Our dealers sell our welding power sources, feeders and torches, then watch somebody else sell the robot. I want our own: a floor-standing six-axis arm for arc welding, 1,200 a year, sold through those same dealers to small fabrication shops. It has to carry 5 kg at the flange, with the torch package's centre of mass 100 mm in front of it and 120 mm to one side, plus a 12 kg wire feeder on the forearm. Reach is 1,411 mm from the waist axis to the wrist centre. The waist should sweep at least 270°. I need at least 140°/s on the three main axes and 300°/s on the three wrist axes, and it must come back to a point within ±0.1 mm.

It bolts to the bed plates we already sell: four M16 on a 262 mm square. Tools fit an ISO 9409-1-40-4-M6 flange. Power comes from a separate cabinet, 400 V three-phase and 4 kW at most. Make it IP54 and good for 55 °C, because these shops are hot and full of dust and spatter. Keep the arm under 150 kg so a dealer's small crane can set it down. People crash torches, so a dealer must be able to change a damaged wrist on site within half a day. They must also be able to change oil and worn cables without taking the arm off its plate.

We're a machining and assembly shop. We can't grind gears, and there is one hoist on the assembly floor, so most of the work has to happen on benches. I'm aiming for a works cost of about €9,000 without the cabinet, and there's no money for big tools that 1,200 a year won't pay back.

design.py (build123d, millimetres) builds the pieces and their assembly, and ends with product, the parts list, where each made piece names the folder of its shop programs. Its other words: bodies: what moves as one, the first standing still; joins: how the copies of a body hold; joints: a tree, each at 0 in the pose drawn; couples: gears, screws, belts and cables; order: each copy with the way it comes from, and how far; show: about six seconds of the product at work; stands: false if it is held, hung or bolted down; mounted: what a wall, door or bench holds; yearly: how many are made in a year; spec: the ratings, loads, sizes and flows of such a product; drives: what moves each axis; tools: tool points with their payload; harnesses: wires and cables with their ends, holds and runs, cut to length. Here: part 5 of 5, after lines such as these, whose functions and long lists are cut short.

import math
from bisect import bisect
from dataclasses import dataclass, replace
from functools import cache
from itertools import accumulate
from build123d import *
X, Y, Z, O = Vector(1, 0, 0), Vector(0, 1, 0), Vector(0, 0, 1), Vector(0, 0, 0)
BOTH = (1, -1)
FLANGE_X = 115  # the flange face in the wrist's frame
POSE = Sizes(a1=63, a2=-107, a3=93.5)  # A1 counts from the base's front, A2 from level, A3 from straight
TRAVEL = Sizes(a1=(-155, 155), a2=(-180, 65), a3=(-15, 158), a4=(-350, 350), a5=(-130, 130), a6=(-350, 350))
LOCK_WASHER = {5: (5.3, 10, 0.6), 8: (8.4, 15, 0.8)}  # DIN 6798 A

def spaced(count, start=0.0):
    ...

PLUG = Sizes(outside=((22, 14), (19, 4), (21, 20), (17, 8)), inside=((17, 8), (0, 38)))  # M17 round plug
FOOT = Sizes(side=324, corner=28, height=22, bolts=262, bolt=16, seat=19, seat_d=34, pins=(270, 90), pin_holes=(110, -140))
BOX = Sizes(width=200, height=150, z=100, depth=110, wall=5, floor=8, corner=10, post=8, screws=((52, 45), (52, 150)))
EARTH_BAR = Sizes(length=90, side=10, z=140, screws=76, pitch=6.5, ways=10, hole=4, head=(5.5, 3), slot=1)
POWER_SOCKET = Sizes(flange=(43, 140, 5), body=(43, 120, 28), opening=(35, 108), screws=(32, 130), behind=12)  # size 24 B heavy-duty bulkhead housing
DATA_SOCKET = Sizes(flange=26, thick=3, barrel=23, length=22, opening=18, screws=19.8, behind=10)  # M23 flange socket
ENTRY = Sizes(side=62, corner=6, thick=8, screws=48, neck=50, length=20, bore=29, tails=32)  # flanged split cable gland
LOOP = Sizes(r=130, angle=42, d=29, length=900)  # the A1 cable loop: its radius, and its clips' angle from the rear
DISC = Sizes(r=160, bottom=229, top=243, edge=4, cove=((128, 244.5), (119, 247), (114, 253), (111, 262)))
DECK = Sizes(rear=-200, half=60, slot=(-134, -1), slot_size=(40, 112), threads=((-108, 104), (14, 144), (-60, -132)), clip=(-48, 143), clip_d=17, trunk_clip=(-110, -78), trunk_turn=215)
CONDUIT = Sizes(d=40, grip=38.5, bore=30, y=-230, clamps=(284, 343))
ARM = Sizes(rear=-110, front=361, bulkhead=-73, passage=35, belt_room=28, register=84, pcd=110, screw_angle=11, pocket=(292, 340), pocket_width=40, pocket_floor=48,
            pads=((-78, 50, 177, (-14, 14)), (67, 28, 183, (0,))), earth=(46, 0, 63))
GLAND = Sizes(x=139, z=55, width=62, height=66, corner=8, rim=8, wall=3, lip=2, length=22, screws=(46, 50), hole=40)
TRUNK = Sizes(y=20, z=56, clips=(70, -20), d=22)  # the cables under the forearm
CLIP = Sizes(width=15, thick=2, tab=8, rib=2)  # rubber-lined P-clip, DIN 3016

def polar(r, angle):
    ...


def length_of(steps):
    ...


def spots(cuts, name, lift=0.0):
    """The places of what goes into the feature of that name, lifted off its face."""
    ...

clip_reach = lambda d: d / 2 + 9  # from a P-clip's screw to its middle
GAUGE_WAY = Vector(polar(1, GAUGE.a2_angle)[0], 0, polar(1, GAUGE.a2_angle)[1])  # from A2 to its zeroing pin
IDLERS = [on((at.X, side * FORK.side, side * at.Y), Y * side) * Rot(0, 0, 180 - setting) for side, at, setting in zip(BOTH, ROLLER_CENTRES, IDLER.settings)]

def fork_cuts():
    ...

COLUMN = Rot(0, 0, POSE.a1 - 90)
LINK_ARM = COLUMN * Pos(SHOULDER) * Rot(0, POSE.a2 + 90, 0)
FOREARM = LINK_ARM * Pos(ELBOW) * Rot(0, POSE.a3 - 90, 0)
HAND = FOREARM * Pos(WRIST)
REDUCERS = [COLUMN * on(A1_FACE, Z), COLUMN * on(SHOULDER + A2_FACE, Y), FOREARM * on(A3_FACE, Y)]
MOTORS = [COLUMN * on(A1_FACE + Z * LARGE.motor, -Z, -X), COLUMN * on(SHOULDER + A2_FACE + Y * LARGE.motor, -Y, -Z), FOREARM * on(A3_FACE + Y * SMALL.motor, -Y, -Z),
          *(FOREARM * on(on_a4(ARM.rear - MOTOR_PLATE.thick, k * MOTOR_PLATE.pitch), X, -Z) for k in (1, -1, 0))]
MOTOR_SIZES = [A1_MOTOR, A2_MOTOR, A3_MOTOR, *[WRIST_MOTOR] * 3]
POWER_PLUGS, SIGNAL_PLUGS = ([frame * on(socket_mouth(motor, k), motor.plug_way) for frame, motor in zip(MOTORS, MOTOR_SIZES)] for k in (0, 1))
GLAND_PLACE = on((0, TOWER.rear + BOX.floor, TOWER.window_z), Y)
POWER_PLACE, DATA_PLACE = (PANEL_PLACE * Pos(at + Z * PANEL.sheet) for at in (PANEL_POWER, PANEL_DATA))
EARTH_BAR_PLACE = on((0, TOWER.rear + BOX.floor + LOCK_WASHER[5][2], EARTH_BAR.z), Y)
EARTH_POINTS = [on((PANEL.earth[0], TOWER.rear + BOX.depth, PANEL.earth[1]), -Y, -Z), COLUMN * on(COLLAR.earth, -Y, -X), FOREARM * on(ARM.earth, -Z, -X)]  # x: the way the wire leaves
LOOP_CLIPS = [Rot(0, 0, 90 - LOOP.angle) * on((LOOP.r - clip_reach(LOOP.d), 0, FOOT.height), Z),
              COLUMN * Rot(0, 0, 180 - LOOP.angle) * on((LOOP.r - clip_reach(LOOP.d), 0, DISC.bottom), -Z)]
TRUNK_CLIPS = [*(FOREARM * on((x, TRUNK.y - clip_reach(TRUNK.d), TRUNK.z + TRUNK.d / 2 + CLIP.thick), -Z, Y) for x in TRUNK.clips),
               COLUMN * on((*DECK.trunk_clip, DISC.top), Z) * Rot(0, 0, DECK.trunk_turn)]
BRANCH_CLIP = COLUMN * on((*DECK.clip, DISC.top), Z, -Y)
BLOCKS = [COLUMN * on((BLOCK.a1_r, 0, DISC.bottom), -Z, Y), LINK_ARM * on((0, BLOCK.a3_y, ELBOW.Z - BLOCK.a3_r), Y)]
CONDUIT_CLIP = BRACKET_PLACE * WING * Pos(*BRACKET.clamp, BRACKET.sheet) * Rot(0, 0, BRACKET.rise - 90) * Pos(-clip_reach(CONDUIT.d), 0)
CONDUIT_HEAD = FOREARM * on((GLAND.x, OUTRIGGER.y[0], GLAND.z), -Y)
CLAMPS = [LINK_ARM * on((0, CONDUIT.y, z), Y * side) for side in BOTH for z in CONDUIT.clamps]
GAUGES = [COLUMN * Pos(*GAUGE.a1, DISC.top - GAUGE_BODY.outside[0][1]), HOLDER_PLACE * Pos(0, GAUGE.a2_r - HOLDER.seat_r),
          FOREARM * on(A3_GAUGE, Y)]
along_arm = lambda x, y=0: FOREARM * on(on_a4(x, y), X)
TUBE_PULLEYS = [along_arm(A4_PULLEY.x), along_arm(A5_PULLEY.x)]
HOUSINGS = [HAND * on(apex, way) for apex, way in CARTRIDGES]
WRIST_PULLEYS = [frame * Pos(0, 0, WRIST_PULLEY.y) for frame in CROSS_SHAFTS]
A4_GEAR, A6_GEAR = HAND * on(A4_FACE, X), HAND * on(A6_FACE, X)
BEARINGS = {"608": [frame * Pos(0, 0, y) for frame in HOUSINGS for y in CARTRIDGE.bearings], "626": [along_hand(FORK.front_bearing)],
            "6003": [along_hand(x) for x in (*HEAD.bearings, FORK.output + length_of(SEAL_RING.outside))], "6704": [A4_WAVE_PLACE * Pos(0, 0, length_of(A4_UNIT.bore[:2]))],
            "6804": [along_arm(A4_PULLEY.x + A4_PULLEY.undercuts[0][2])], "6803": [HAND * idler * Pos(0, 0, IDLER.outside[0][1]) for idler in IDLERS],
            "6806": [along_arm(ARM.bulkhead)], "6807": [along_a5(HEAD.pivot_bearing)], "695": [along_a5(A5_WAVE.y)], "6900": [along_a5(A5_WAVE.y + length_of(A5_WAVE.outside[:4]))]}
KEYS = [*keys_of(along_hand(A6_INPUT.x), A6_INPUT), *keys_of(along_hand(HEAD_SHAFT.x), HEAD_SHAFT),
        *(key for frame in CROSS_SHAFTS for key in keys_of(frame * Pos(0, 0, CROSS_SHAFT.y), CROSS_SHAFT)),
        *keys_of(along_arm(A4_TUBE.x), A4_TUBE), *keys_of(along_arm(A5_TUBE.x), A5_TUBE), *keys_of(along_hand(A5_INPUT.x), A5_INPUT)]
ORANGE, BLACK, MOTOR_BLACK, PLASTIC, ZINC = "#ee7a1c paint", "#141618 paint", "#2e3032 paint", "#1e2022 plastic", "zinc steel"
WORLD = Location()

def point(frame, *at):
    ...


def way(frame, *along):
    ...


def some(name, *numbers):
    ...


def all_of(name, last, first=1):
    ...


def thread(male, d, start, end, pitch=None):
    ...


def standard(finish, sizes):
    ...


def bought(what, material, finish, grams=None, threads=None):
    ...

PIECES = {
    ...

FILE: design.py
    **standard(ZINC, {"Conduit clip screw": "ISO7380 M6x16", "Conduit clip nut": "ISO4032 M6", "Earth bar screw": "ISO4762 M5x30", "Bonding screw": "ISO4762 M8x12", "Belt tension screw": "ISO7380 M4x16",
                      "Drum screw": "ISO7380 M6x10", "Seam washer": "ISO7089 M6", "Seam screw": "ISO7380 M6x10", "Band screw": "ISO4762 M3x50",
                      "Band nut": "ISO4032 M3", "Box screw": "ISO4762 M6x20", "Earth screw": "ISO4762 M5x10", "Connector plate screw": "ISO4762 M5x16",
                      "Motor socket screw": "ISO4762 M4x10", "Data socket screw": "ISO4762 M3x8", "Board screw": "ISO4762 M3x6", "Clip screw": "ISO7380 M6x10",
                      "A1 motor screw": "ISO4762 M8x25", "A2 motor screw": "ISO4762 M8x25", "A3 motor screw": "ISO4762 M6x20", "Wrist motor screw": "ISO4762 M4x16",
                      "Bracket screw with thread lock": "ISO4762 M6x16", "Holder screw": "ISO4762 M5x16", "Gauge plug": "ISO4026 M6x6", "Clamp washer": "ISO7089 M6",
                      "Wrist motor washer": "ISO7089 M4", "Clamp screw": "ISO4762 M6x60", "Conduit flange screw": "ISO4762 M5x16", "Motor plate screw": "ISO4762 M5x20",
                      "Gland screw": "ISO4762 M5x16", "Shelf screw": "ISO7380 M4x12"}),
    **standard("blackened steel", {"A1 case screw": "ISO4762 M8x40", "A1 carrier screw": "ISO4762 M8x30 12.9", "Stop block screw": "ISO4762 M10x65 12.9", "Hood screw": "ISO4762 M5x12",
                                   "A3 carrier screw": "ISO4762 M8x30 12.9", "A4 case screw": "ISO4762 M4x16", "A4 output screw": "ISO4762 M5x50", "Cover screw": "ISO4762 M4x12",
                                   "Cartridge screw": "ISO4762 M3x10", "A5 case screw": "ISO4762 M3x16", "A5 output screw": "ISO4762 M4x14 12.9", "Retainer screw": "ISO4762 M3x8",
                                   "A6 case screw": "ISO4762 M3x30", "Flange screw": "ISO4762 M4x25 12.9", "Hub set screw": "ISO4026 M3x3", "Idler screw": "ISO4762 M5x16",
                                   "Main draw bolt": "ISO4762 M6x50", "A3 draw bolt": "ISO4762 M5x45", "Tube retainer screw": "ISO4762 M4x12", "Shaft end screw": "ISO4762 M3x8"}),
    **standard(ORANGE, {"A2 case screw": "ISO4762 M8x40", "A2 carrier screw": "ISO4762 M8x35 12.9", "A3 case screw": "ISO4762 M6x35", "Wrist screw": "ISO4762 M6x35",
                        "Lid screw": "ISO7380 M4x10", "Cap screw": "ISO4762 M3x10"}),
    "Motor plate dowel": {"bought": "ISO2338 4x16"},
    "Holder dowel": {"bought": "ISO2338 4x12"},
    "Wrist dowel": {"bought": "ISO2338 4x12"},
    "Floor screw": bought("anchor screw M16 with socket head, from the floor up", "steel", ZINC, threads=[thread(True, FOOT.bolt, O, Z * -FOOT.seat)]),
}

inner = lambda number, *copies: some(f"Bearing {number} inner", *copies)
outer = lambda number, *copies: some(f"Bearing {number} outer", *copies)
rings = lambda number, copy: inner(number, copy) + outer(number, copy)
gauge = lambda n: [f"Gauge {part}-{n}" for part in ("cartridge", "spring", "pin", "plug")]
plugs = lambda *axes: some("Power plug", *axes) + some("Resolver plug", *axes)
pair = lambda name, n: some(name, 2 * n - 1, 2 * n)
CROSS_PULLEYS = [*all_of("Wrist pulley", 2), "Driven pulley-1"]
cross_shaft = lambda n: [f"Cross shaft-{n}", f"Mitre gear-{n}", CROSS_PULLEYS[n - 1], f"Circlip-{n}", *some("Key", 2 * n + 2, 2 * n + 3), *pair("Bearing 608 inner", n),
                         *(pair("Wrist pulley flange", n) if n < 3 else ())]
MOTOR_HUBS = ["A4 motor pulley-1", "A5 motor pulley-1", "A6 shaft-1"]
wrist_rotor = lambda n: [f"Wrist motor rotor-{n}", MOTOR_HUBS[n - 1], f"Hub set screw-{n}"]
pinion = lambda name, n: [f"{name} {part}-{n}" for part in ("reducer input gear", "sealing washer", "draw bolt")]
earthing = lambda n: [f"Earth lock washer-{n}", f"Earth screw-{n}"]
BODIES = {
    "base": ["Base-1"],
    "column": ["Column-1", *all_of("Main reducer case", 2), *all_of("Main case O-ring", 2), *all_of("Main lip seal", 2), *all_of("A1 case screw", 16), *all_of("A2 case screw", 16),
               "A1 motor-1", "A2 motor-1", *all_of("A1 motor screw", 4), *all_of("A2 motor screw", 4), *plugs(1, 2), *all_of("Oil plug", 6, 4), "Stop block-1", *pair("Stop block screw", 1),
               *pair("Stop buffer", 1), "Cable hood-1", *all_of("Hood screw", 2), "Conduit bracket-1", *all_of("Bracket screw with thread lock", 2), "Conduit clip-1", "Conduit clip screw-1", "Conduit clip nut-1",
               "Loop clip-2", "Cable clip-3", "Branch clip-1", *some("Clip screw", 2, 5, 6), *gauge(1), *pair("Dowel sleeve", 1), *earthing(2)],
    "link arm": ["Link arm-1", "Main reducer carrier-2", "Main carrier O-ring-2", *all_of("A2 carrier screw", 21), "A3 reducer carrier-1", "A3 carrier O-ring-1",
                 *all_of("A3 carrier screw", 12), *some("Oil plug", 2, 3), "Stop block-2", *pair("Stop block screw", 2), *all_of("Stop buffer", 6, 3), "Gauge holder-1",
                 *all_of("Holder screw", 2), *gauge(2), *all_of("Core hole cap", 2), "Elbow lid-1", *all_of("Lid screw", 4), *all_of("Clamp half", 4), *all_of("Clamp washer", 4),
                 *all_of("Clamp screw", 4), *pair("Dowel sleeve", 2), *all_of("Holder dowel", 2), "A2 pressure ring-1", "A3 pressure ring-1", *all_of("Drive pin", 2)],
    "forearm": ["Forearm-1", "A3 reducer case-1", "A3 case O-ring-1", "A3 lip seal-1", *all_of("A3 case screw", 16), "A3 motor-1", *all_of("A3 motor screw", 4), "Conduit flange-1", *all_of("Belt port cap", 2), "Oil plug-7",
                *all_of("Conduit flange screw", 4), "Motor plate-1", *all_of("Motor plate dowel", 2), *all_of("Motor plate screw", 8), *all_of("Wrist motor", 3),
                *all_of("Wrist motor washer", 12), *all_of("Wrist motor screw", 12), *plugs(3, 4, 5, 6), *all_of("Motor belt", 2), *outer("6806", 1), *all_of("Cable clip", 2), *some("Clip screw", 3, 4), *gauge(3),
                "Wrist neck-1", *all_of("Wrist screw", 8), "A4 reducer case-1", *all_of("A4 case screw", 16), *all_of("Tension washer", 2), *all_of("Belt tension screw", 2), *earthing(3),
                "Tube retainer-1", *all_of("Tube retainer screw", 2), *all_of("Wrist dowel", 2)],
    "wrist": ["Wrist body-1", "A4 reducer output-1", *all_of("Spherical washer", 8), *all_of("A4 output screw", 8),
              *all_of("Wrist cover", 2), *all_of("Cover screw", 14), *some("Oil plug", 8, 9), *all_of("A5 bumper", 2),
              *all_of("Bearing cartridge", 3), *all_of("Cartridge screw", 18), *all_of("Cartridge O-ring", 3), *all_of("Cross shaft lip seal", 3), *all_of("Bearing 608 outer", 6),
              *all_of("Cartridge shim", 3), *outer("626", 1), *all_of("Bearing shim", 2), "Bore circlip-1", "End cap-1",
              *outer("6003", 3), "Seal ring-1", "Seal ring O-ring-1", "A5 input lip seal-1", *inner("6807", 1), "A5 belt-1", "A6 belt-1",
              "A5 bearing sleeve-1", "A5 output bearing outer-1", "A5 reducer case-1", "A5 gear cap-1", "Gear cap lip seal-1", *outer("6900", 1), *all_of("A5 case screw", 12),
              *all_of("Idler eccentric", 2), *all_of("Idler screw", 2), *inner("6803", 1, 2), *all_of("Idler clip", 2)],
    "head": ["Wrist head-1", "A5 output bearing inner-1", "A5 hub-1", *outer("695", 1), "A5 reducer output-1", *all_of("A5 output screw", 8), "A5 gear lip seal-1", "Pivot lip seal-1",
             *outer("6807", 1), *outer("6003", 1, 2), "Bearing retainer-1", *all_of("Retainer screw", 3), "A6 reducer case-1", *all_of("A6 case screw", 12),
             "Head cap-1", *all_of("Cap screw", 12), "Flange lip seal-1", "Oil plug-10", "Wrist dowel-3"],
    "flange": ["Tool flange-1", "A6 reducer output-1", *all_of("Flange screw", 8), "Drive pin-3"],
    "A1 rotor": ["A1 motor rotor-1", *pinion("Main", 1)],
    "A2 rotor": ["A2 motor rotor-1", *pinion("Main", 2)],
    "A3 rotor": ["A3 motor rotor-1", *pinion("A3", 1)],
    "A4 tube": ["A4 tube-1", "A4 pulley-1", *pair("Tube pulley flange", 1), "Key-10", *inner("6806", 1), *outer("6804", 1), "Hub set screw-4", "Pulley bore clip-1",
                "A4 wave generator-1", *outer("6704", 1)],
    "A4 rotor": wrist_rotor(1),
    "A5 wave generator": ["A5 wave generator-1", "A5 gear pulley-1", "Circlip-4", *inner("695", 1), *inner("6900", 1)],
    "A5 cross shaft": cross_shaft(1),
    "A5 idler": ["Idler roller-1", *outer("6803", 1), "Roller clip-1"],
    "A5 tube": ["A5 tube-1", "A5 pulley-1", *pair("Tube pulley flange", 2), "A5 input shaft-1", "Needle bearing-1", "A6 input lip seal-1", "Hollow mitre gear-1", "Large shim-1",
                *some("Key", 11, 12), *inner("6804", 1), "Tube clip-1", "Gear clip-1", *inner("6003", 3), *inner("6704", 1)],
    "A5 rotor": wrist_rotor(2),
    "head shaft": ["Head shaft-1", "A6 wave generator-1", "Circlip-5", "Mitre gear-5", "Shim-1", *some("Key", 2, 3), *inner("6003", 1, 2)],
    "A6 front cross shaft": cross_shaft(3),
    "A6 rear cross shaft": cross_shaft(2),
    "A6 idler": ["Idler roller-2", *outer("6803", 2), "Roller clip-2"],
    "A6 rotor": [*wrist_rotor(3), "A6 input shaft-1", "Mitre gear-4", "Key-1", *inner("626", 1), "Shaft end washer-1", "Shaft end screw-1"],
}

# The 6807's inner ring floats on its cartridge, so that the A5 output bearing alone locates the head; the 6704's floats on the A5 input shaft.
# Screws get thread lock. Covers, the A5 gear's rings, head cap, elbow lid, motor plate and connector box are bedded in liquid sealant.
# Neither is listed, nor the main reducers' oil and the wrist's fluid grease
PRESSED = {  # each piece, and what is pressed into or onto it: one ring of a bearing only. Lip seals and dowels are drawn without their oversize
    "Column-1": [*all_of("Main lip seal", 2), *pair("Dowel sleeve", 1)], "Link arm-1": [*all_of("Core hole cap", 2), *pair("Dowel sleeve", 2), *all_of("Holder dowel", 2)],
    "Forearm-1": ["A3 lip seal-1", *all_of("Belt port cap", 2), *all_of("Motor plate dowel", 2)],
    **{f"Cross shaft-{n}": pair("Bearing 608 inner", n) for n in (1, 2, 3)}, **{f"Bearing cartridge-{n}": [f"Cross shaft lip seal-{n}"] for n in (1, 2, 3)},
    "A4 tube-1": inner("6806", 1), "A5 tube-1": inner("6804", 1), "A5 input shaft-1": ["Needle bearing-1", "A6 input lip seal-1", *inner("6003", 3), "Hollow mitre gear-1"],
    "Seal ring-1": ["A5 input lip seal-1"], "Wrist body-1": [*all_of("A5 bumper", 2), "End cap-1"], "Wrist neck-1": ["Wrist dowel-1"], "A4 reducer case-1": ["Wrist dowel-2"],
    "A4 wave generator-1": outer("6704", 1),
    "A5 wave generator-1": [*inner("695", 1), *inner("6900", 1)], "A5 gear cap-1": ["Gear cap lip seal-1"],
    "Wrist head-1": ["A5 gear lip seal-1", "Pivot lip seal-1", "A5 output bearing inner-1", "Wrist dowel-3"],
    "Head shaft-1": [*inner("6003", 1, 2), "Mitre gear-5"], "Head cap-1": ["Flange lip seal-1"], **{f"Idler roller-{n}": outer("6803", n) for n in (1, 2)},
    "Base-1": ["Gallery plug-1"], "Main reducer carrier-2": ["Drive pin-1"], "A3 reducer carrier-1": ["Drive pin-2"], "A6 reducer output-1": ["Drive pin-3"],
}
# A medium-strength retaining compound, which a puller parts cold, locks the zeroing cartridges and takes the play out of keyed hubs and bearing rings.
# In the drives it is used only within units that are built on the bench and come out whole
BONDED = {
    "Column-1": ["Gauge cartridge-1"], "Gauge holder-1": ["Gauge cartridge-2"], "Forearm-1": ["Gauge cartridge-3"], "A4 pulley-1": outer("6804", 1),
    **{f"Bearing cartridge-{n}": pair("Bearing 608 outer", n) for n in (1, 2, 3)}, "A5 bearing sleeve-1": ["A5 output bearing outer-1"], "Wrist head-1": outer("6807", 1),
    "A1 motor rotor-1": ["Main reducer input gear-1"], "A2 motor rotor-1": ["Main reducer input gear-2"], "A3 motor rotor-1": ["A3 reducer input gear-1"],
    **{f"Wrist motor rotor-{n}": [hub] for n, hub in enumerate(MOTOR_HUBS, 1)}, **{f"Cross shaft-{n}": [f"Mitre gear-{n}", CROSS_PULLEYS[n - 1]] for n in (1, 2, 3)},
    "A4 tube-1": ["A4 pulley-1"], "A5 tube-1": ["A5 pulley-1"], "A6 input shaft-1": ["Mitre gear-4"], "A5 wave generator-1": ["A5 gear pulley-1"],
    "Head shaft-1": ["A6 wave generator-1"],
}
CLIPPED = {**{shaft: [f"Circlip-{n}"] for n, shaft in enumerate([*all_of("Cross shaft", 3), "A5 wave generator-1", "Head shaft-1"], 1)},
           "Wrist body-1": ["Bore circlip-1"], "A4 pulley-1": ["Pulley bore clip-1"], "A5 tube-1": ["Tube clip-1"], "A5 input shaft-1": ["Gear clip-1"],
           **{f"Idler eccentric-{n}": [f"Idler clip-{n}"] for n in (1, 2)}, **{f"Idler roller-{n}": [f"Roller clip-{n}"] for n in (1, 2)}}
FLANGED = {**{f"A{n + 3} pulley-1": pair("Tube pulley flange", n) for n in (1, 2)}, **{f"Wrist pulley-{n}": pair("Wrist pulley flange", n) for n in (1, 2)}}
STAKED = {"A5 output bearing outer-1": ["A5 bearing sleeve-1"], **{flange: [wheel] for wheel, flanges in FLANGED.items() for flange in flanges}}
JOINS = [*([part, host, how] for how, joined in (("press", PRESSED), ("glue", BONDED), ("stake", STAKED), ("snap", CLIPPED)) for host, parts in joined.items() for part in parts),
         *([f"Cable guide-{n}", f"Drum half-{n}", "glue"] for n in (1, 2)),  # an elastic adhesive, as the plastic grows more than the steel
         ["Loop mat-1", "Base-1", "glue"], ["Slide film-1", "Base-1", "glue"],
         *(["Drum band-1", f"Drum half-{n}", "clamp"] for n in (1, 2))]


def hinge(name, carrier, frame, axis, moves=None, travel=None, pose=0):
    return {"name": name, "type": "hinge", "on": carrier, "moves": moves or name, "at": point(frame, O), "axis": way(frame, axis),
            **({"range": [end - pose for end in travel]} if travel else {})}


JOINTS = [
    hinge("A1", "base", REDUCERS[0], Z, "column", TRAVEL.a1, POSE.a1), hinge("A2", "column", LINK_ARM, Y, "link arm", TRAVEL.a2, POSE.a2),
    hinge("A3", "link arm", FOREARM, Y, "forearm", TRAVEL.a3, POSE.a3), hinge("A4", "forearm", A4_GEAR, Z, "wrist", TRAVEL.a4),
    hinge("A5", "wrist", HAND, Y, "head", TRAVEL.a5), hinge("A6", "head", A6_GEAR, Z, "flange", TRAVEL.a6),
    hinge("A1 rotor", "column", MOTORS[0], -Z), hinge("A2 rotor", "column", MOTORS[1], -Z), hinge("A3 rotor", "forearm", MOTORS[2], -Z),
    hinge("A4 tube", "forearm", BEARINGS["6806"][0], Z), hinge("A4 rotor", "forearm", MOTORS[3], Z),
    # The A5 tube and the A6 rotor have bearings in the forearm too, and the A6 front cross shaft has its own in the wrist.
    hinge("A5 wave generator", "wrist", BEARINGS["6900"][0], Z), hinge("A5 cross shaft", "wrist", BEARINGS["608"][0], Z), hinge("A5 tube", "wrist", BEARINGS["6003"][2], Z),
    hinge("A5 rotor", "forearm", MOTORS[4], Z), hinge("A5 idler", "wrist", BEARINGS["6803"][0], Z), hinge("A6 idler", "wrist", BEARINGS["6803"][1], -Z),
    hinge("head shaft", "head", BEARINGS["6003"][0], Z), hinge("A6 front cross shaft", "head", BEARINGS["608"][4], -Z),
    hinge("A6 rear cross shaft", "wrist", BEARINGS["608"][2], -Z), hinge("A6 rotor", "wrist", BEARINGS["626"][0], Z),
]

geared = lambda follows, drive, ratio, *between, **more: {"follows": follows, "drive": drive, "ratio": ratio, "between": between, **more}
belted = lambda follows, drive, band, *between, **more: {"follows": follows, "drive": drive, "belt": band, "between": between, **more}
COUPLES = [
    geared("A1 rotor", "A1", -129, "Main reducer input gear-1", "Main reducer carrier-1", unit=True),
    geared("A2 rotor", "A2", 129, "Main reducer input gear-2", "Main reducer carrier-2", unit=True),
    geared("A3 rotor", "A3", -105, "A3 reducer input gear-1", "A3 reducer carrier-1", unit=True),
    geared("A4 tube", "A4", -80, "A4 wave generator-1", "A4 reducer output-1", unit=True),
    belted("A4 rotor", "A4 tube", "Motor belt-1", "A4 motor pulley-1", "A4 pulley-1"),
    geared("A5 wave generator", "A5", -80, "A5 wave generator-1", "A5 reducer output-1", unit=True),
    belted("A5 cross shaft", "A5 wave generator", "A5 belt-1", "Wrist pulley-1", "A5 gear pulley-1"),
    geared("A5 tube", "A5 cross shaft", 1, "Hollow mitre gear-1", "Mitre gear-1"),
    belted("A5 rotor", "A5 tube", "Motor belt-2", "A5 motor pulley-1", "A5 pulley-1"),
    geared("head shaft", "A6", -50, "A6 wave generator-1", "A6 reducer output-1", unit=True),
    geared("A6 front cross shaft", "head shaft", 1, "Mitre gear-3", "Mitre gear-5"),
    belted("A6 rear cross shaft", "A6 front cross shaft", "A6 belt-1", "Wrist pulley-2", "Driven pulley-1"),
    geared("A6 rotor", "A6 rear cross shaft", -1, "Mitre gear-4", "Mitre gear-2"),
    # The idlers run on the belts' backs, and so turn the other way; no belt is crossed
    belted("A5 idler", "A5 cross shaft", "A5 belt-1", "Idler roller-1", "Wrist pulley-1", crossed=True),
    belted("A6 idler", "A6 rear cross shaft", "A6 belt-1", "Idler roller-2", "Wrist pulley-2", crossed=True),
]


def drive(joint, motor, copy, rated, peak, speed, other=None):
    return {"joint": joint, "by": [f"{motor}-{copy}", f"{motor} rotor-{copy}"], "rated": rated, "peak": peak, "speed": speed, "brake": True, **({"with": other} if other else {})}


# The A6 motor turns with A5 as well as with A4
DRIVES = [drive("A1", "A1 motor", 1, 380, 1000, 154), drive("A2", "A2 motor", 1, 560, 1400, 154), drive("A3", "A3 motor", 1, 167, 412, 228),
          drive("A4", "Wrist motor", 1, 40, 100, 343), drive("A5", "Wrist motor", 2, 22, 43, 384, "A4"), drive("A6", "Wrist motor", 3, 16, 34, 721, "A4")]


def put(frame, side, travel, *steps):
    """Steps that all come from one side; each is a copy, or a list of copies."""
    return [{"put": [step] if isinstance(step, str) else step, "from": way(frame, side), "travel": travel} for step in steps]


def lead(frame, copies, *moves):
    """A step whose way out has several straight moves."""
    return [{"put": copies, "path": [list(Vector(way(frame, move)) * move.length) for move in moves]}]


def group(name, first, *steps):
    return [{"group": name, "steps": [{"put": [first] if isinstance(first, str) else first}, *(step for several in steps for step in several)]}]


def put_key(n):
    return lead(KEYS[n - 1], [f"Key-{n}"], Z * 5)


def put_belts(*belts):
    """Endless belts are slipped over their pulleys while slack, before their motor or idler goes in"""
    return [{"put": [band], "in_place": "wound"} for band in belts]


def put_reducer(axis, name, n):
    """A reducer gets its drive pin on the press, before it is screwed on."""
    frame, unit = REDUCERS[axis - 1], [f"{name} reducer case-{n}", f"{name} reducer carrier-{n}"]
    pinned = group(f"A{axis} gear", unit[::-1], put(frame, -Z, 20, f"Drive pin-{axis - 1}")) if axis > 1 else []
    return pinned + put(frame, -Z, 160, f"{name} case O-ring-{n}", f"@A{axis} gear" if pinned else unit, all_of(f"A{axis} case screw", 16), f"{name} carrier O-ring-{n}")


def put_motor(axis, reducer, n):
    name, frame = f"A{axis} motor", MOTORS[axis - 1]
    return (group(name, [f"{name}-1", f"{name} rotor-1"], put(frame, Z, 60, *pinion(reducer, n)))
            + put(frame, -Z, 300, f"{reducer} lip seal-{n}", f"@{name}", all_of(f"{name} screw", 4)))


def put_stop(n):
    frame = BLOCKS[n - 1]
    return (put(frame, Z, 60, pair("Dowel sleeve", n), f"Stop block-{n}") + lead(frame, pair("Stop block screw", n), Z * 78, *([Y * 80] if n == 1 else []))
            + put(frame, X, 60, f"Stop buffer-{2 * n - 1}") + put(frame, -X, 60, f"Stop buffer-{2 * n}"))


def put_flanged(wheel, frame, side):
    name = f"flanged {wheel}"
    return group(name, wheel, *(put(frame, Z * -k, 20, flange) for k, flange in zip(BOTH, FLANGED[wheel]))) + put(frame, side, 60, f"@{name}")


def put_idler(n):
    frame = HAND * IDLERS[n - 1]
    return (group(f"roller {n}", f"Idler roller-{n}", put(frame, Z, 20, rings("6803", n), f"Roller clip-{n}"))
            + group(f"idler {n}", f"Idler eccentric-{n}", put(frame, Z, 20, f"@roller {n}", f"Idler clip-{n}")) + put(frame, Z, 30, f"@idler {n}", f"Idler screw-{n}"))


def put_wrist_motor(n, travel):
    name, frame, last = f"wrist motor {n}", MOTORS[n + 2], 4 * n
    return (group(name, [f"Wrist motor-{n}", f"Wrist motor rotor-{n}"], put(frame, Z, 40, MOTOR_HUBS[n - 1]), put(frame, -X, 20, f"Hub set screw-{n}")) + put(frame, -Z, travel, f"@{name}")
            + lead(frame, some("Wrist motor washer", last - 3, last), Z * -20, X * 15) + lead(frame, some("Wrist motor washer", last - 2, last - 1), Z * -20, X * -15)
            + put(frame, -Z, 190, all_of("Wrist motor screw", last, last - 3)))


def put_cartridge(n):
    frame = HOUSINGS[n - 1]
    return (group(f"cross shaft {n}", f"Cross shaft-{n}", put(frame, -Z, 30, rings("608", 2 * n - 1)), put_key(2 * n + 2), put(frame, -Z, 30, f"Mitre gear-{n}"))
            + group(f"cartridge {n}", f"Bearing cartridge-{n}", put(frame, -Z, 50, f"Cartridge O-ring-{n}", f"Cross shaft lip seal-{n}", f"@cross shaft {n}"),
                    put(frame, Z, 30, rings("608", 2 * n)), put_key(2 * n + 3))
            + put(frame, Z, 60, f"Cartridge shim-{n}", f"@cartridge {n}", all_of("Cartridge screw", 6 * n, 6 * n - 5)))


ORDER = [
    {"put": ["Base-1"]}, *put(WORLD, Y, 20, "Gallery plug-1"), *put(WORLD, -X, 30, "Drain spout-1", "Oil plug-1"), {"put": ["Slide film-1"], "in_place": "wound"},
    *put(WORLD, Z, 220, "Loop mat-1", "Loop clip-1", "Clip screw-1", "Loop shelf-1", all_of("Shelf washer", 2), all_of("Shelf screw", 2)), *put(WORLD, Y, 130, "Connector box-1", all_of("Box screw", 4)),
    *put(WORLD, Y, 130, some("Earth lock washer", 4, 5), "Earth bar-1", all_of("Earth bar screw", 2)),
    *put(WORLD, Y, 130, "Cable gland-1", all_of("Gland lock washer", 4), all_of("Gland screw", 4)),
    *group("column", "Column-1", put_reducer(1, "Main", 1), put_reducer(2, "Main", 2), put(COLUMN, -Z, 60, "Loop clip-2", "Clip screw-2"),
           put(COLUMN, Z, 60, "Oil plug-4", "Cable clip-3", "Branch clip-1", some("Clip screw", 5, 6)), put(COLUMN, Y, 80, some("Oil plug", 5, 6)), put(COLUMN, -Y, 80, *earthing(2))),
    *put(WORLD, Z, 100, "@column"), *put(WORLD, -Z, 220, all_of("A1 carrier screw", 21)),
    *put_motor(1, "Main", 1), *put_motor(2, "Main", 2),
    *group("bracket", "Conduit bracket-1", put(CONDUIT_CLIP, Z, 60, "Conduit clip-1", "Conduit clip screw-1"), put(CONDUIT_CLIP, -Z, 20, "Conduit clip nut-1")),
    *put(COLUMN, -Y, 60, "@bracket", all_of("Bracket screw with thread lock", 2)),
    *group("link arm", "Link arm-1", put(LINK_ARM, Y, 40, all_of("Core hole cap", 2)), put_stop(2), put(LINK_ARM, X, 40, "Stop buffer-5"), put(LINK_ARM, -X, 40, "Stop buffer-6"),
           put(LINK_ARM, GAUGE_WAY, 50, all_of("Holder dowel", 2), "Gauge holder-1", all_of("Holder screw", 2)), put(GAUGES[1], Z, 80, *gauge(2))),
    *put(LINK_ARM, -Y, 150, "@link arm", "A2 pressure ring-1", all_of("A2 carrier screw", 21), "Oil plug-2"),
    *group("forearm", "Forearm-1", put(FOREARM, -Z, 200, all_of("Cable clip", 2), some("Clip screw", 3, 4), "Oil plug-7", *earthing(3)), put_reducer(3, "A3", 1), put(GAUGES[2], Z, 60, *gauge(3)),
           put_motor(3, "A3", 1),
           group("inner tube", "A5 tube-1", put(FOREARM, -X, 30, rings("6804", 1))),
           group("tubes", "A4 tube-1", put(FOREARM, -X, 30, rings("6806", 1)), put_key(10), put(FOREARM, -X, 30, "Tube retainer-1"), put_flanged("A4 pulley-1", TUBE_PULLEYS[0], -Z),
                 put(TUBE_PULLEYS[0], -X, 20, "Hub set screw-4"), put(FOREARM, -X, 480, "@inner tube"), put(FOREARM, -X, 30, "Pulley bore clip-1"),
                 put_key(11), put_flanged("A5 pulley-1", TUBE_PULLEYS[1], -Z), put(FOREARM, -X, 20, "Tube clip-1")),
           put(FOREARM, -X, 500, "@tubes"), put(FOREARM, -X, 60, all_of("Tube retainer screw", 2)), put_belts(*all_of("Motor belt", 2)),
           put(FOREARM, -X, 40, all_of("Motor plate dowel", 2), "Motor plate-1", all_of("Motor plate screw", 8)),
           put_wrist_motor(1, 190), put_wrist_motor(2, 190), put_wrist_motor(3, 640),
           *(put(FOREARM, Y * side, 30, f"Tension washer-{n}", f"Belt tension screw-{n}") for n, side in enumerate(BOTH, 1)), put(FOREARM, Z, 30, all_of("Belt port cap", 2)),
           put(FOREARM, -Y, 50, "Conduit flange-1", all_of("Conduit flange screw", 4))),
    *put(LINK_ARM, Y, 100, "@forearm"), *put(LINK_ARM, -Y, 100, "A3 pressure ring-1", all_of("A3 carrier screw", 12), "Oil plug-3", "Elbow lid-1", all_of("Lid screw", 4)),
    *group("wrist", "Wrist body-1",
           *(put(HAND * place, Z, 80, f"A5 bumper-{n}") for n, place in enumerate(spots(fork_cuts(), "bumper hole"), 1)),
           put(HAND, X, 140, "Bearing shim-1", rings("626", 1), "Bearing shim-2", "Bore circlip-1"),
           group("A6 input", "A6 input shaft-1", put_key(1), put(HAND, X, 60, "Mitre gear-4")), put(HAND, -X, 130, "@A6 input"),
           put(HAND, X, 140, "Shaft end washer-1", "Shaft end screw-1", "End cap-1"),
           group("A5 input", "A5 input shaft-1", put(HAND, X, 40, rings("6003", 3), "Large shim-1"), put_key(12), put(HAND, X, 30, "Hollow mitre gear-1", "Gear clip-1"), put(HAND, -X, 30, "Needle bearing-1")),
           group("input seal", "Seal ring-1", put(HAND, X, 20, "A5 input lip seal-1", "Seal ring O-ring-1")), put(HAND, -X, 180, "@A5 input", "@input seal", "A6 input lip seal-1"),
           group("A4 gear", ["A4 reducer case-1", "A4 reducer output-1", "A4 wave generator-1"], put(HAND, -X, 50, "Wrist dowel-2")),
           group("neck", "Wrist neck-1", put(HAND, -X, 20, "Wrist dowel-1"), put(HAND, X, 80, "@A4 gear", all_of("A4 case screw", 16), rings("6704", 1))),
           put(HAND, -X, 150, "@neck"), put(HAND, X, 250, all_of("Spherical washer", 8), all_of("A4 output screw", 8)),
           group("head", "Wrist head-1", put(HAND, -Y, 30, rings("6807", 1), "Pivot lip seal-1"), put(HAND, Y, 30, "A5 gear lip seal-1"), put(HAND, Z, 30, "Oil plug-10"),
                 group("head shaft", "Head shaft-1", put(HAND, -X, 40, rings("6003", 1), "Shim-1"), put(HAND, X, 40, rings("6003", 2)), put_key(2), put_key(3), put(HAND, -X, 30, "Mitre gear-5")),
                 group("A6 gear", ["A6 reducer output-1", "A6 reducer case-1"], put(HAND, X, 20, "Drive pin-3")),
                 put(HAND, X, 100, "@head shaft", "Bearing retainer-1", all_of("Retainer screw", 3), "A6 wave generator-1", "Circlip-5", "@A6 gear",
                     all_of("A6 case screw", 12), "Wrist dowel-3", "Head cap-1", all_of("Cap screw", 12), "Flange lip seal-1", "Tool flange-1", all_of("Flange screw", 8))),
           put(HAND, X, 100, "@head"),
           group("A5 bearing", "A5 bearing sleeve-1", put(HAND, -Y, 20, ["A5 output bearing inner-1", "A5 output bearing outer-1"])),
           group("A5 generator", "A5 wave generator-1", put(HAND, -Y, 20, rings("695", 1)), put(HAND, Y, 30, rings("6900", 1))),
           group("A5 cap", "A5 gear cap-1", put(HAND, Y, 20, "Gear cap lip seal-1")),
           put(HAND, Y, 50, "@A5 bearing", "A5 hub-1", "A5 reducer output-1", all_of("A5 output screw", 8), "A5 reducer case-1", "@A5 generator", "@A5 cap", all_of("A5 case screw", 12),
               "A5 gear pulley-1"),
           *(put_cartridge(n) for n in (1, 2, 3)), *(put_flanged(f"Wrist pulley-{n}", WRIST_PULLEYS[n - 1], Z) for n in (1, 2)), put(HAND, -Y, 30, "Driven pulley-1", some("Circlip", 2, 3)),
           put(HAND, Y, 30, some("Circlip", 1, 4)),
           put(HAND, Z, 30, "Oil plug-8"), put(HAND, -Z, 30, "Oil plug-9"), put_belts("A5 belt-1", "A6 belt-1"), put_idler(1), put_idler(2),
           put(HAND, Y, 40, "Wrist cover-1", all_of("Cover screw", 7)), put(HAND, -Y, 40, "Wrist cover-2", all_of("Cover screw", 14, 8))),
    *put(HAND, X, 100, "@wrist"),
    *(step for n, a in enumerate(spaced(4, 45), 1) for step in lead(along_arm(0), pair("Wrist screw", n), Z * -36, Vector(polar(40, a)))),
    *put(LINK_ARM, -Y, 80, some("Clamp half", 1, 2), some("Clamp half", 3, 4), all_of("Clamp washer", 4), all_of("Clamp screw", 4)),
    *(step for n, (frame, motor) in enumerate(zip(MOTORS, MOTOR_SIZES), 1) for plug in plugs(n) for step in lead(frame, [plug], motor.plug_way * 10, (X * 120 if n > 2 else motor.plug_way * 60), *([Z * -200] if n == 2 else []))),
    *group("connector plate", "Connector plate-1", put(WORLD, -Y, 40, all_of("Board spacer", 4), "Resolver board-1", all_of("Board screw", 4), *earthing(1)),
           put(WORLD, Y, 50, ["Motor socket housing-1", "Motor socket insert-1"], all_of("Motor socket screw", 4), ["Data socket housing-1", "Data socket insert-1"],
               all_of("Data socket screw", 4))),
    *put(WORLD, Y, 60, "@connector plate", all_of("Connector plate screw", 4)),
    *put(COLUMN, -X, 100, "Cable hood-1"), *put(COLUMN, Z, 70, all_of("Hood screw", 2)),
    *(step for n, side in enumerate(BOTH, 1) for step in group(f"drum half {n}", f"Drum half-{n}", put(WORLD, X * -side, 170, f"Cable guide-{n}"))),
    *put(WORLD, X, 200, "@drum half 1", pair("Drum screw", 1)), *put(WORLD, -X, 200, "Seam bar-1", "@drum half 2", pair("Drum screw", 2)),
    *put(WORLD, -Y, 30, "Seam strap-1", all_of("Seam washer", 3), all_of("Seam screw", 3)),
    {"put": ["Drum band-1"], "in_place": "wound"}, *put(WORLD, X, 60, "Band screw-1"), *put(WORLD, -X, 30, "Band nut-1"),
    *put_stop(1), *put(COLUMN, Z, 260, *gauge(1)), *(step for part in ("Bonding lock washer-1", "Bonding screw-1") for step in lead(WORLD, [part], Z * 20, X * 90)),
    *(step for n, side in enumerate(BOTH, 1) for step in lead(WORLD, pair("Floor screw", n), Z * 30, X * (60 * side))),
]


# ================================================================ wiring
# The cabinet is left out: it holds the rectifier, the six drive channels, the brake outputs and the two-channel stop circuit, which cuts the drives and the brakes' supply.
# Its drives limit each motor's current, and trip on the winding's temperature sensor.
#   3 x 400 V from each drive channel, 0.9 to 3.8 A   motor socket, five contacts an axis -> that axis' screened motor cable -> U, V and W of its motor
#   24 V from each brake output, 0.3 to 0.7 A         motor socket -> the same cable -> that motor's brake, which closes without power
#   24 V, 0.3 A, and two RS-422 pairs                 data socket -> resolver board J7; the board makes 12 V and 3.3 V
#   Resolver and winding sensor of each axis          resolver board J1 to J6 -> that axis' screened resolver cable
#   Protective earth                                  motor socket's leading contact -> earth bar, which is screwed into the base -> each motor, connector plate, column and forearm
#   Screens of all twelve cables                      the shell of each motor's plug -> the metal gland, all round; the resolvers' go on to the board's mounting screws
DATA_NETS = ("+24V", "GND", "TX+", "TX-", "RX+", "RX-")
CORE_COLOURS = ("white", "brown", "green", "yellow", "grey", "pink", "blue", "red")
MOTOR_CABLES = ((0.75, 2.8, 0.6), (0.75, 3.8, 0.7), (0.5, 1.8, 0.45), *[(0.5, 0.9, 0.3)] * 3)  # mm2, amps of a phase, amps of the brake
POWER_PINS = ("1", "2", "3", "PE", "4", "5")  # of a motor's plug: the phases, the leading contact that is bonded to the shell, and the brake
AXES = range(1, 7)
EARTHS = ("plate earth", "column earth", "forearm earth")


def resolver_nets(axis):
    exciter = f"EXC{(axis + 1) // 2}"
    return (exciter + "+", exciter + "-", f"SIN{axis}+", f"SIN{axis}-", f"COS{axis}+", f"COS{axis}-", f"TEMP{axis}", "GND")


def motor_cores(axis):
    _, phase, brake = MOTOR_CABLES[axis - 1]
    return [(f"U{axis}", "black", phase), (f"V{axis}", "brown", phase), (f"W{axis}", "grey", phase), ("PE", "green-yellow", 0), (f"BRAKE{axis}+", "red", brake), (f"BRAKE{axis}-", "blue", brake)]


def motor_cable(axis):
    return {"kind": f"6x{MOTOR_CABLES[axis - 1][0]} screened robot cable 600 V", "from": "tails", "to": f"motor {axis}",
            "cores": [[net, str(6 * (axis - 1) + pin), POWER_PINS[pin - 1], colour, amps] for pin, (net, colour, amps) in enumerate(motor_cores(axis), 1)]}


def motor_tails(axis):
    """The motor cable's cores, from the end of its jacket inside the gland."""
    return [[net, f"tails.{pin}", f"earth bar.{axis}" if net == "PE" else f"power.{pin}", f"{MOTOR_CABLES[axis - 1][0]} mm2 600 V {colour}", amps]
            for pin, (net, colour, amps) in enumerate(motor_cores(axis), 6 * axis - 5)]


def resolver_cable(axis):
    return {"kind": "4x2x0.14 screened robot cable", "from": f"channel {axis}", "to": f"resolver {axis}",
            "cores": [*([net, str(pin), str(pin), colour, 0.05] for pin, (net, colour) in enumerate(zip(resolver_nets(axis), CORE_COLOURS), 1)), ["SCREEN", "9", "9", "screen", 0]]}

def plugged(kind, places, poles):
    motors = ["A1 motor-1", "A2 motor-1", "A3 motor-1", *all_of("Wrist motor", 3)]
    return [{"on": motor, "drawn": f"{kind} plug-{n}", "by": f"M17 {poles}", "at": point(place, Z * length_of(PLUG.outside)), "out": way(place, Z), "keyed": "label"}
            for n, (motor, place) in enumerate(zip(motors, places), 1)]


def hold(frame, at, along, by=None):
    return {**({"by": by} if by else {}), "at": point(frame, at), "along": way(frame, along)}


def clipped(copy, frame, d):
    return hold(frame, (clip_reach(d), 0, d / 2 + CLIP.thick), Y, copy)


def led(frame, *points):
    return [point(frame, p) for p in points]


def waist_loop(length):
    """The U in which the cables roll round the pedestal."""
    low, high = FOOT.height + LOOP.d / 2 + CLIP.thick, DISC.bottom - LOOP.d / 2 - CLIP.thick
    radius, first = (high - low) / 2, 90 - LOOP.angle
    bend = first + POSE.a1 / 2 - math.degrees((length - math.pi * radius) / LOOP.r) / 2
    turns = [polar(radius, angle) for angle in range(-90, 91, 45)]
    course = [(LOOP.r, (first + bend) / 2, low), *((LOOP.r - out / 5, bend - math.degrees(out / LOOP.r), low + radius + up) for out, up in turns),
              *((LOOP.r, bend + (first + POSE.a1 - bend) * k / 4, high) for k in (1, 2, 3))]
    return [length, *led(WORLD, *((*polar(r, angle), z) for r, angle, z in course))]


braided = lambda *via: {"via": list(via), "cover": "braid"}
sleeved = lambda *via: {"via": list(via), "cover": "sleeve"}
in_conduit = lambda *via: {"via": list(via), "cover": f"conduit {CONDUIT.bore}"}
HARNESSES = [
    {"name": "Cable set", "after": "Wrist screw-8",
     "ends": {"power": {"on": "Motor socket housing-1", "drawn": "Motor socket insert-1", "by": "heavy-duty 46", "amps": 16, "fitted_in_place": True,
                        "at": point(POWER_PLACE, Z * -POWER_SOCKET.behind), "out": way(POWER_PLACE, -Z)},
              "tails": {"by": "strip", "at": point(GLAND_PLACE, Z * (ENTRY.tails - BOX.floor)), "along": way(GLAND_PLACE, Z)},
              "earth bar": {"on": "Earth bar-1", "by": "ferrule", "at": point(EARTH_BAR_PLACE, (Y + Z) * (EARTH_BAR.side / 2)), "out": way(EARTH_BAR_PLACE, Y), "row": way(EARTH_BAR_PLACE, X),
                            "pitch": EARTH_BAR.pitch},
              **{name: {"on": f"Earth screw-{n}", "by": "ring M5", "at": point(place, Z * LOCK_WASHER[5][2]), "out": way(place, X), "row": way(place, Z)}
                 for n, (name, place) in enumerate(zip(EARTHS, EARTH_POINTS), 1)},
              **{f"channel {n}": {"board": "Resolver board-1", "ref": f"J{n}", "keyed": "label"} for n in AXES},
              **{f"motor {n}": end for n, end in zip(AXES, plugged("Power", POWER_PLUGS, 7))},
              **{f"resolver {n}": end for n, end in zip(AXES, plugged("Resolver", SIGNAL_PLUGS, 12))}},
     "holds": {"gland": hold(GLAND_PLACE, Z * -BOX.floor, -Z, "Cable gland-1"),
               "base clip": clipped("Loop clip-1", LOOP_CLIPS[0], LOOP.d), "column clip": clipped("Loop clip-2", LOOP_CLIPS[1], LOOP.d),
               "deck clip": clipped("Cable clip-3", TRUNK_CLIPS[2], TRUNK.d),
               "branch clip": clipped("Branch clip-1", BRANCH_CLIP, DECK.clip_d), "conduit foot": clipped("Conduit clip-1", CONDUIT_CLIP, CONDUIT.d),
               "lower clamp": hold(CLAMPS[2], O, Y, "Clamp half-3"), "upper clamp": hold(CLAMPS[3], O, Y, "Clamp half-4"),
               "conduit head": hold(CONDUIT_HEAD, Z * (GLAND.length - GLAND.lip / 2), Z, "Conduit flange-1"),
               "front clip": clipped("Cable clip-1", TRUNK_CLIPS[0], TRUNK.d), "rear clip": clipped("Cable clip-2", TRUNK_CLIPS[1], TRUNK.d)},
     "runs": [["tails", ENTRY.tails, "gland"], ["power", 140, "tails"], ["earth bar", 88, "tails"], ["plate earth", 150, "earth bar"],
              sleeved("deck clip", 122, *led(COLUMN, (-102, -112, 274), (-70, -112, 302)), "column earth"), sleeved("rear clip", 100, "forearm earth"),
              *([f"channel {n}", length, "gland"] for n, length in zip(AXES, (185, 180, 175, 172, 168, 166))),
              braided("gland", 165, "base clip"),
              sleeved("base clip", *waist_loop(LOOP.length), "column clip"),
              braided("column clip", 320, *led(COLUMN, (-126, 48, 216), (-133, 16, 255), (-130, 24, 300), (-120, 70, 310), (-92, 112, 272)), "branch clip"),
              ["branch clip", 310, *led(COLUMN, (10, 135, 290), (-10, 155, 360), (-70, 130, 382)), "motor 1"],
              ["branch clip", 365, *led(COLUMN, (20, 125, 300), (10, 145, 410), (-55, 125, 447)), "resolver 1"],
              ["branch clip", 215, *led(COLUMN, (35, 112, 303)), "motor 2"], ["branch clip", 200, "resolver 2"],
              braided("column clip", 200, *led(COLUMN, (-126, 35, 211), (-135, -12, 232), (-139, -52, 254)), "deck clip"),
              braided("deck clip", 98, "conduit foot"),
              in_conduit("conduit foot", 605, *led(COLUMN, (-20, -215, 270), (38, -268, 285), (96, -301, 330), (137, -305, 398), (150, -285, 475), (140, -258, 550), (117, -238, 624)), "lower clamp"),
              in_conduit("lower clamp", CONDUIT.clamps[1] - CONDUIT.clamps[0], "upper clamp"),
              in_conduit("upper clamp", 515, *led(LINK_ARM, (3, -233, 410), (4, -242, 474), (18, -252, 540), (47, -250, 597), (82, -231, 634), (113, -196, 650), (136, -145, 652)), "conduit head"),
              braided("conduit head", 155, *led(FOREARM, (128, -12, TRUNK.z)), "front clip"),
              braided("front clip", TRUNK.clips[0] - TRUNK.clips[1], "rear clip"),
              ["rear clip", 240, *led(FOREARM, (-80, 20, 20), (-85, 50, -60)), "motor 3"], ["rear clip", 275, *led(FOREARM, (-85, 35, 25), (-100, 100, -45)), "resolver 3"],
              *(["rear clip", length, f"{end} {n}"] for end, lengths in (("motor", (145, 155, 130)), ("resolver", (175, 205, 175))) for n, length in zip((4, 5, 6), lengths))],
     "wires": [*(wire for n in AXES for wire in motor_tails(n)),
               *(["PE", f"earth bar.{way}", end, "4 mm2 flex green-yellow"] for way, end in enumerate(("power.PE", *(f"{name}.1" for name in EARTHS)), 7))],
     "cables": [cable(n) for n in AXES for cable in (motor_cable, resolver_cable)]},
    {"name": "Data lead", "after": "Data socket screw-4",
     "ends": {"socket": {"on": "Data socket housing-1", "drawn": "Data socket insert-1", "by": "M23 12", "at": point(DATA_PLACE, Z * -DATA_SOCKET.behind), "out": way(DATA_PLACE, -Z)},
              "board": {"board": "Resolver board-1", "ref": "J7"}},
     "runs": [{"via": ["socket", 112, "board"], "cover": "twisted"}],
     "wires": [[net, f"socket.{pin}", f"board.{pin}", f"AWG24 {colour}", 0.3 if pin < 3 else 0.03] for pin, (net, colour) in enumerate(zip(DATA_NETS, CORE_COLOURS), 1)]},
]
product = {
    "name": "Six-axis industrial arc-welding robot arm, 5 kg",
    "yearly": 1200,
    "pieces": PIECES,
    "bodies": BODIES,
    "joins": JOINS,
    "joints": JOINTS,
    "couples": COUPLES,
    "drives": DRIVES,
    "tools": [{"on": "Tool flange-1", "at": point(HAND, X * FLANGE_X), "payload_kg": 5}],  # the load's centre lies 100 beyond and 120 aside
    "harnesses": HARNESSES,
    "order": ORDER,
    "show": [{"move": {"A1": -30, "A2": 45, "A3": 5, "A5": 55}, "seconds": 1.3},
             {"move": {"A1": -90, "A2": 55, "A3": -10, "A4": 25, "A5": 60, "A6": -60}, "seconds": 2, "steady": True},
             {"move": {"A1": -110, "A2": 30, "A3": -25, "A4": 120, "A5": -75, "A6": 300}, "seconds": 1.4},
             {"move": {"A1": 0, "A2": 0, "A3": 0, "A4": 0, "A5": 0, "A6": 0}, "seconds": 1.5}],
    "stands": False,
    "mounted": ["Base-1", *all_of("Floor screw", 4)],
    "spec": {"grams": 127000, "volts": 400, "watts": 4000, "ip": 54, "ambient": 55, "mates": [["Tool flange-1", "PCD 40"]],
             "loads": [{"on": "Forearm-1", "newtons": 120, "way": [0, 0, -1], "at": point(FOREARM, ARM.pads[1][0], 0, ARM.pads[1][2])},
                       {"on": "Tool flange-1", "newtons": 49, "way": [0, 0, -1], "at": point(HAND, FLANGE_X + 100, 120, 0)}]},
}
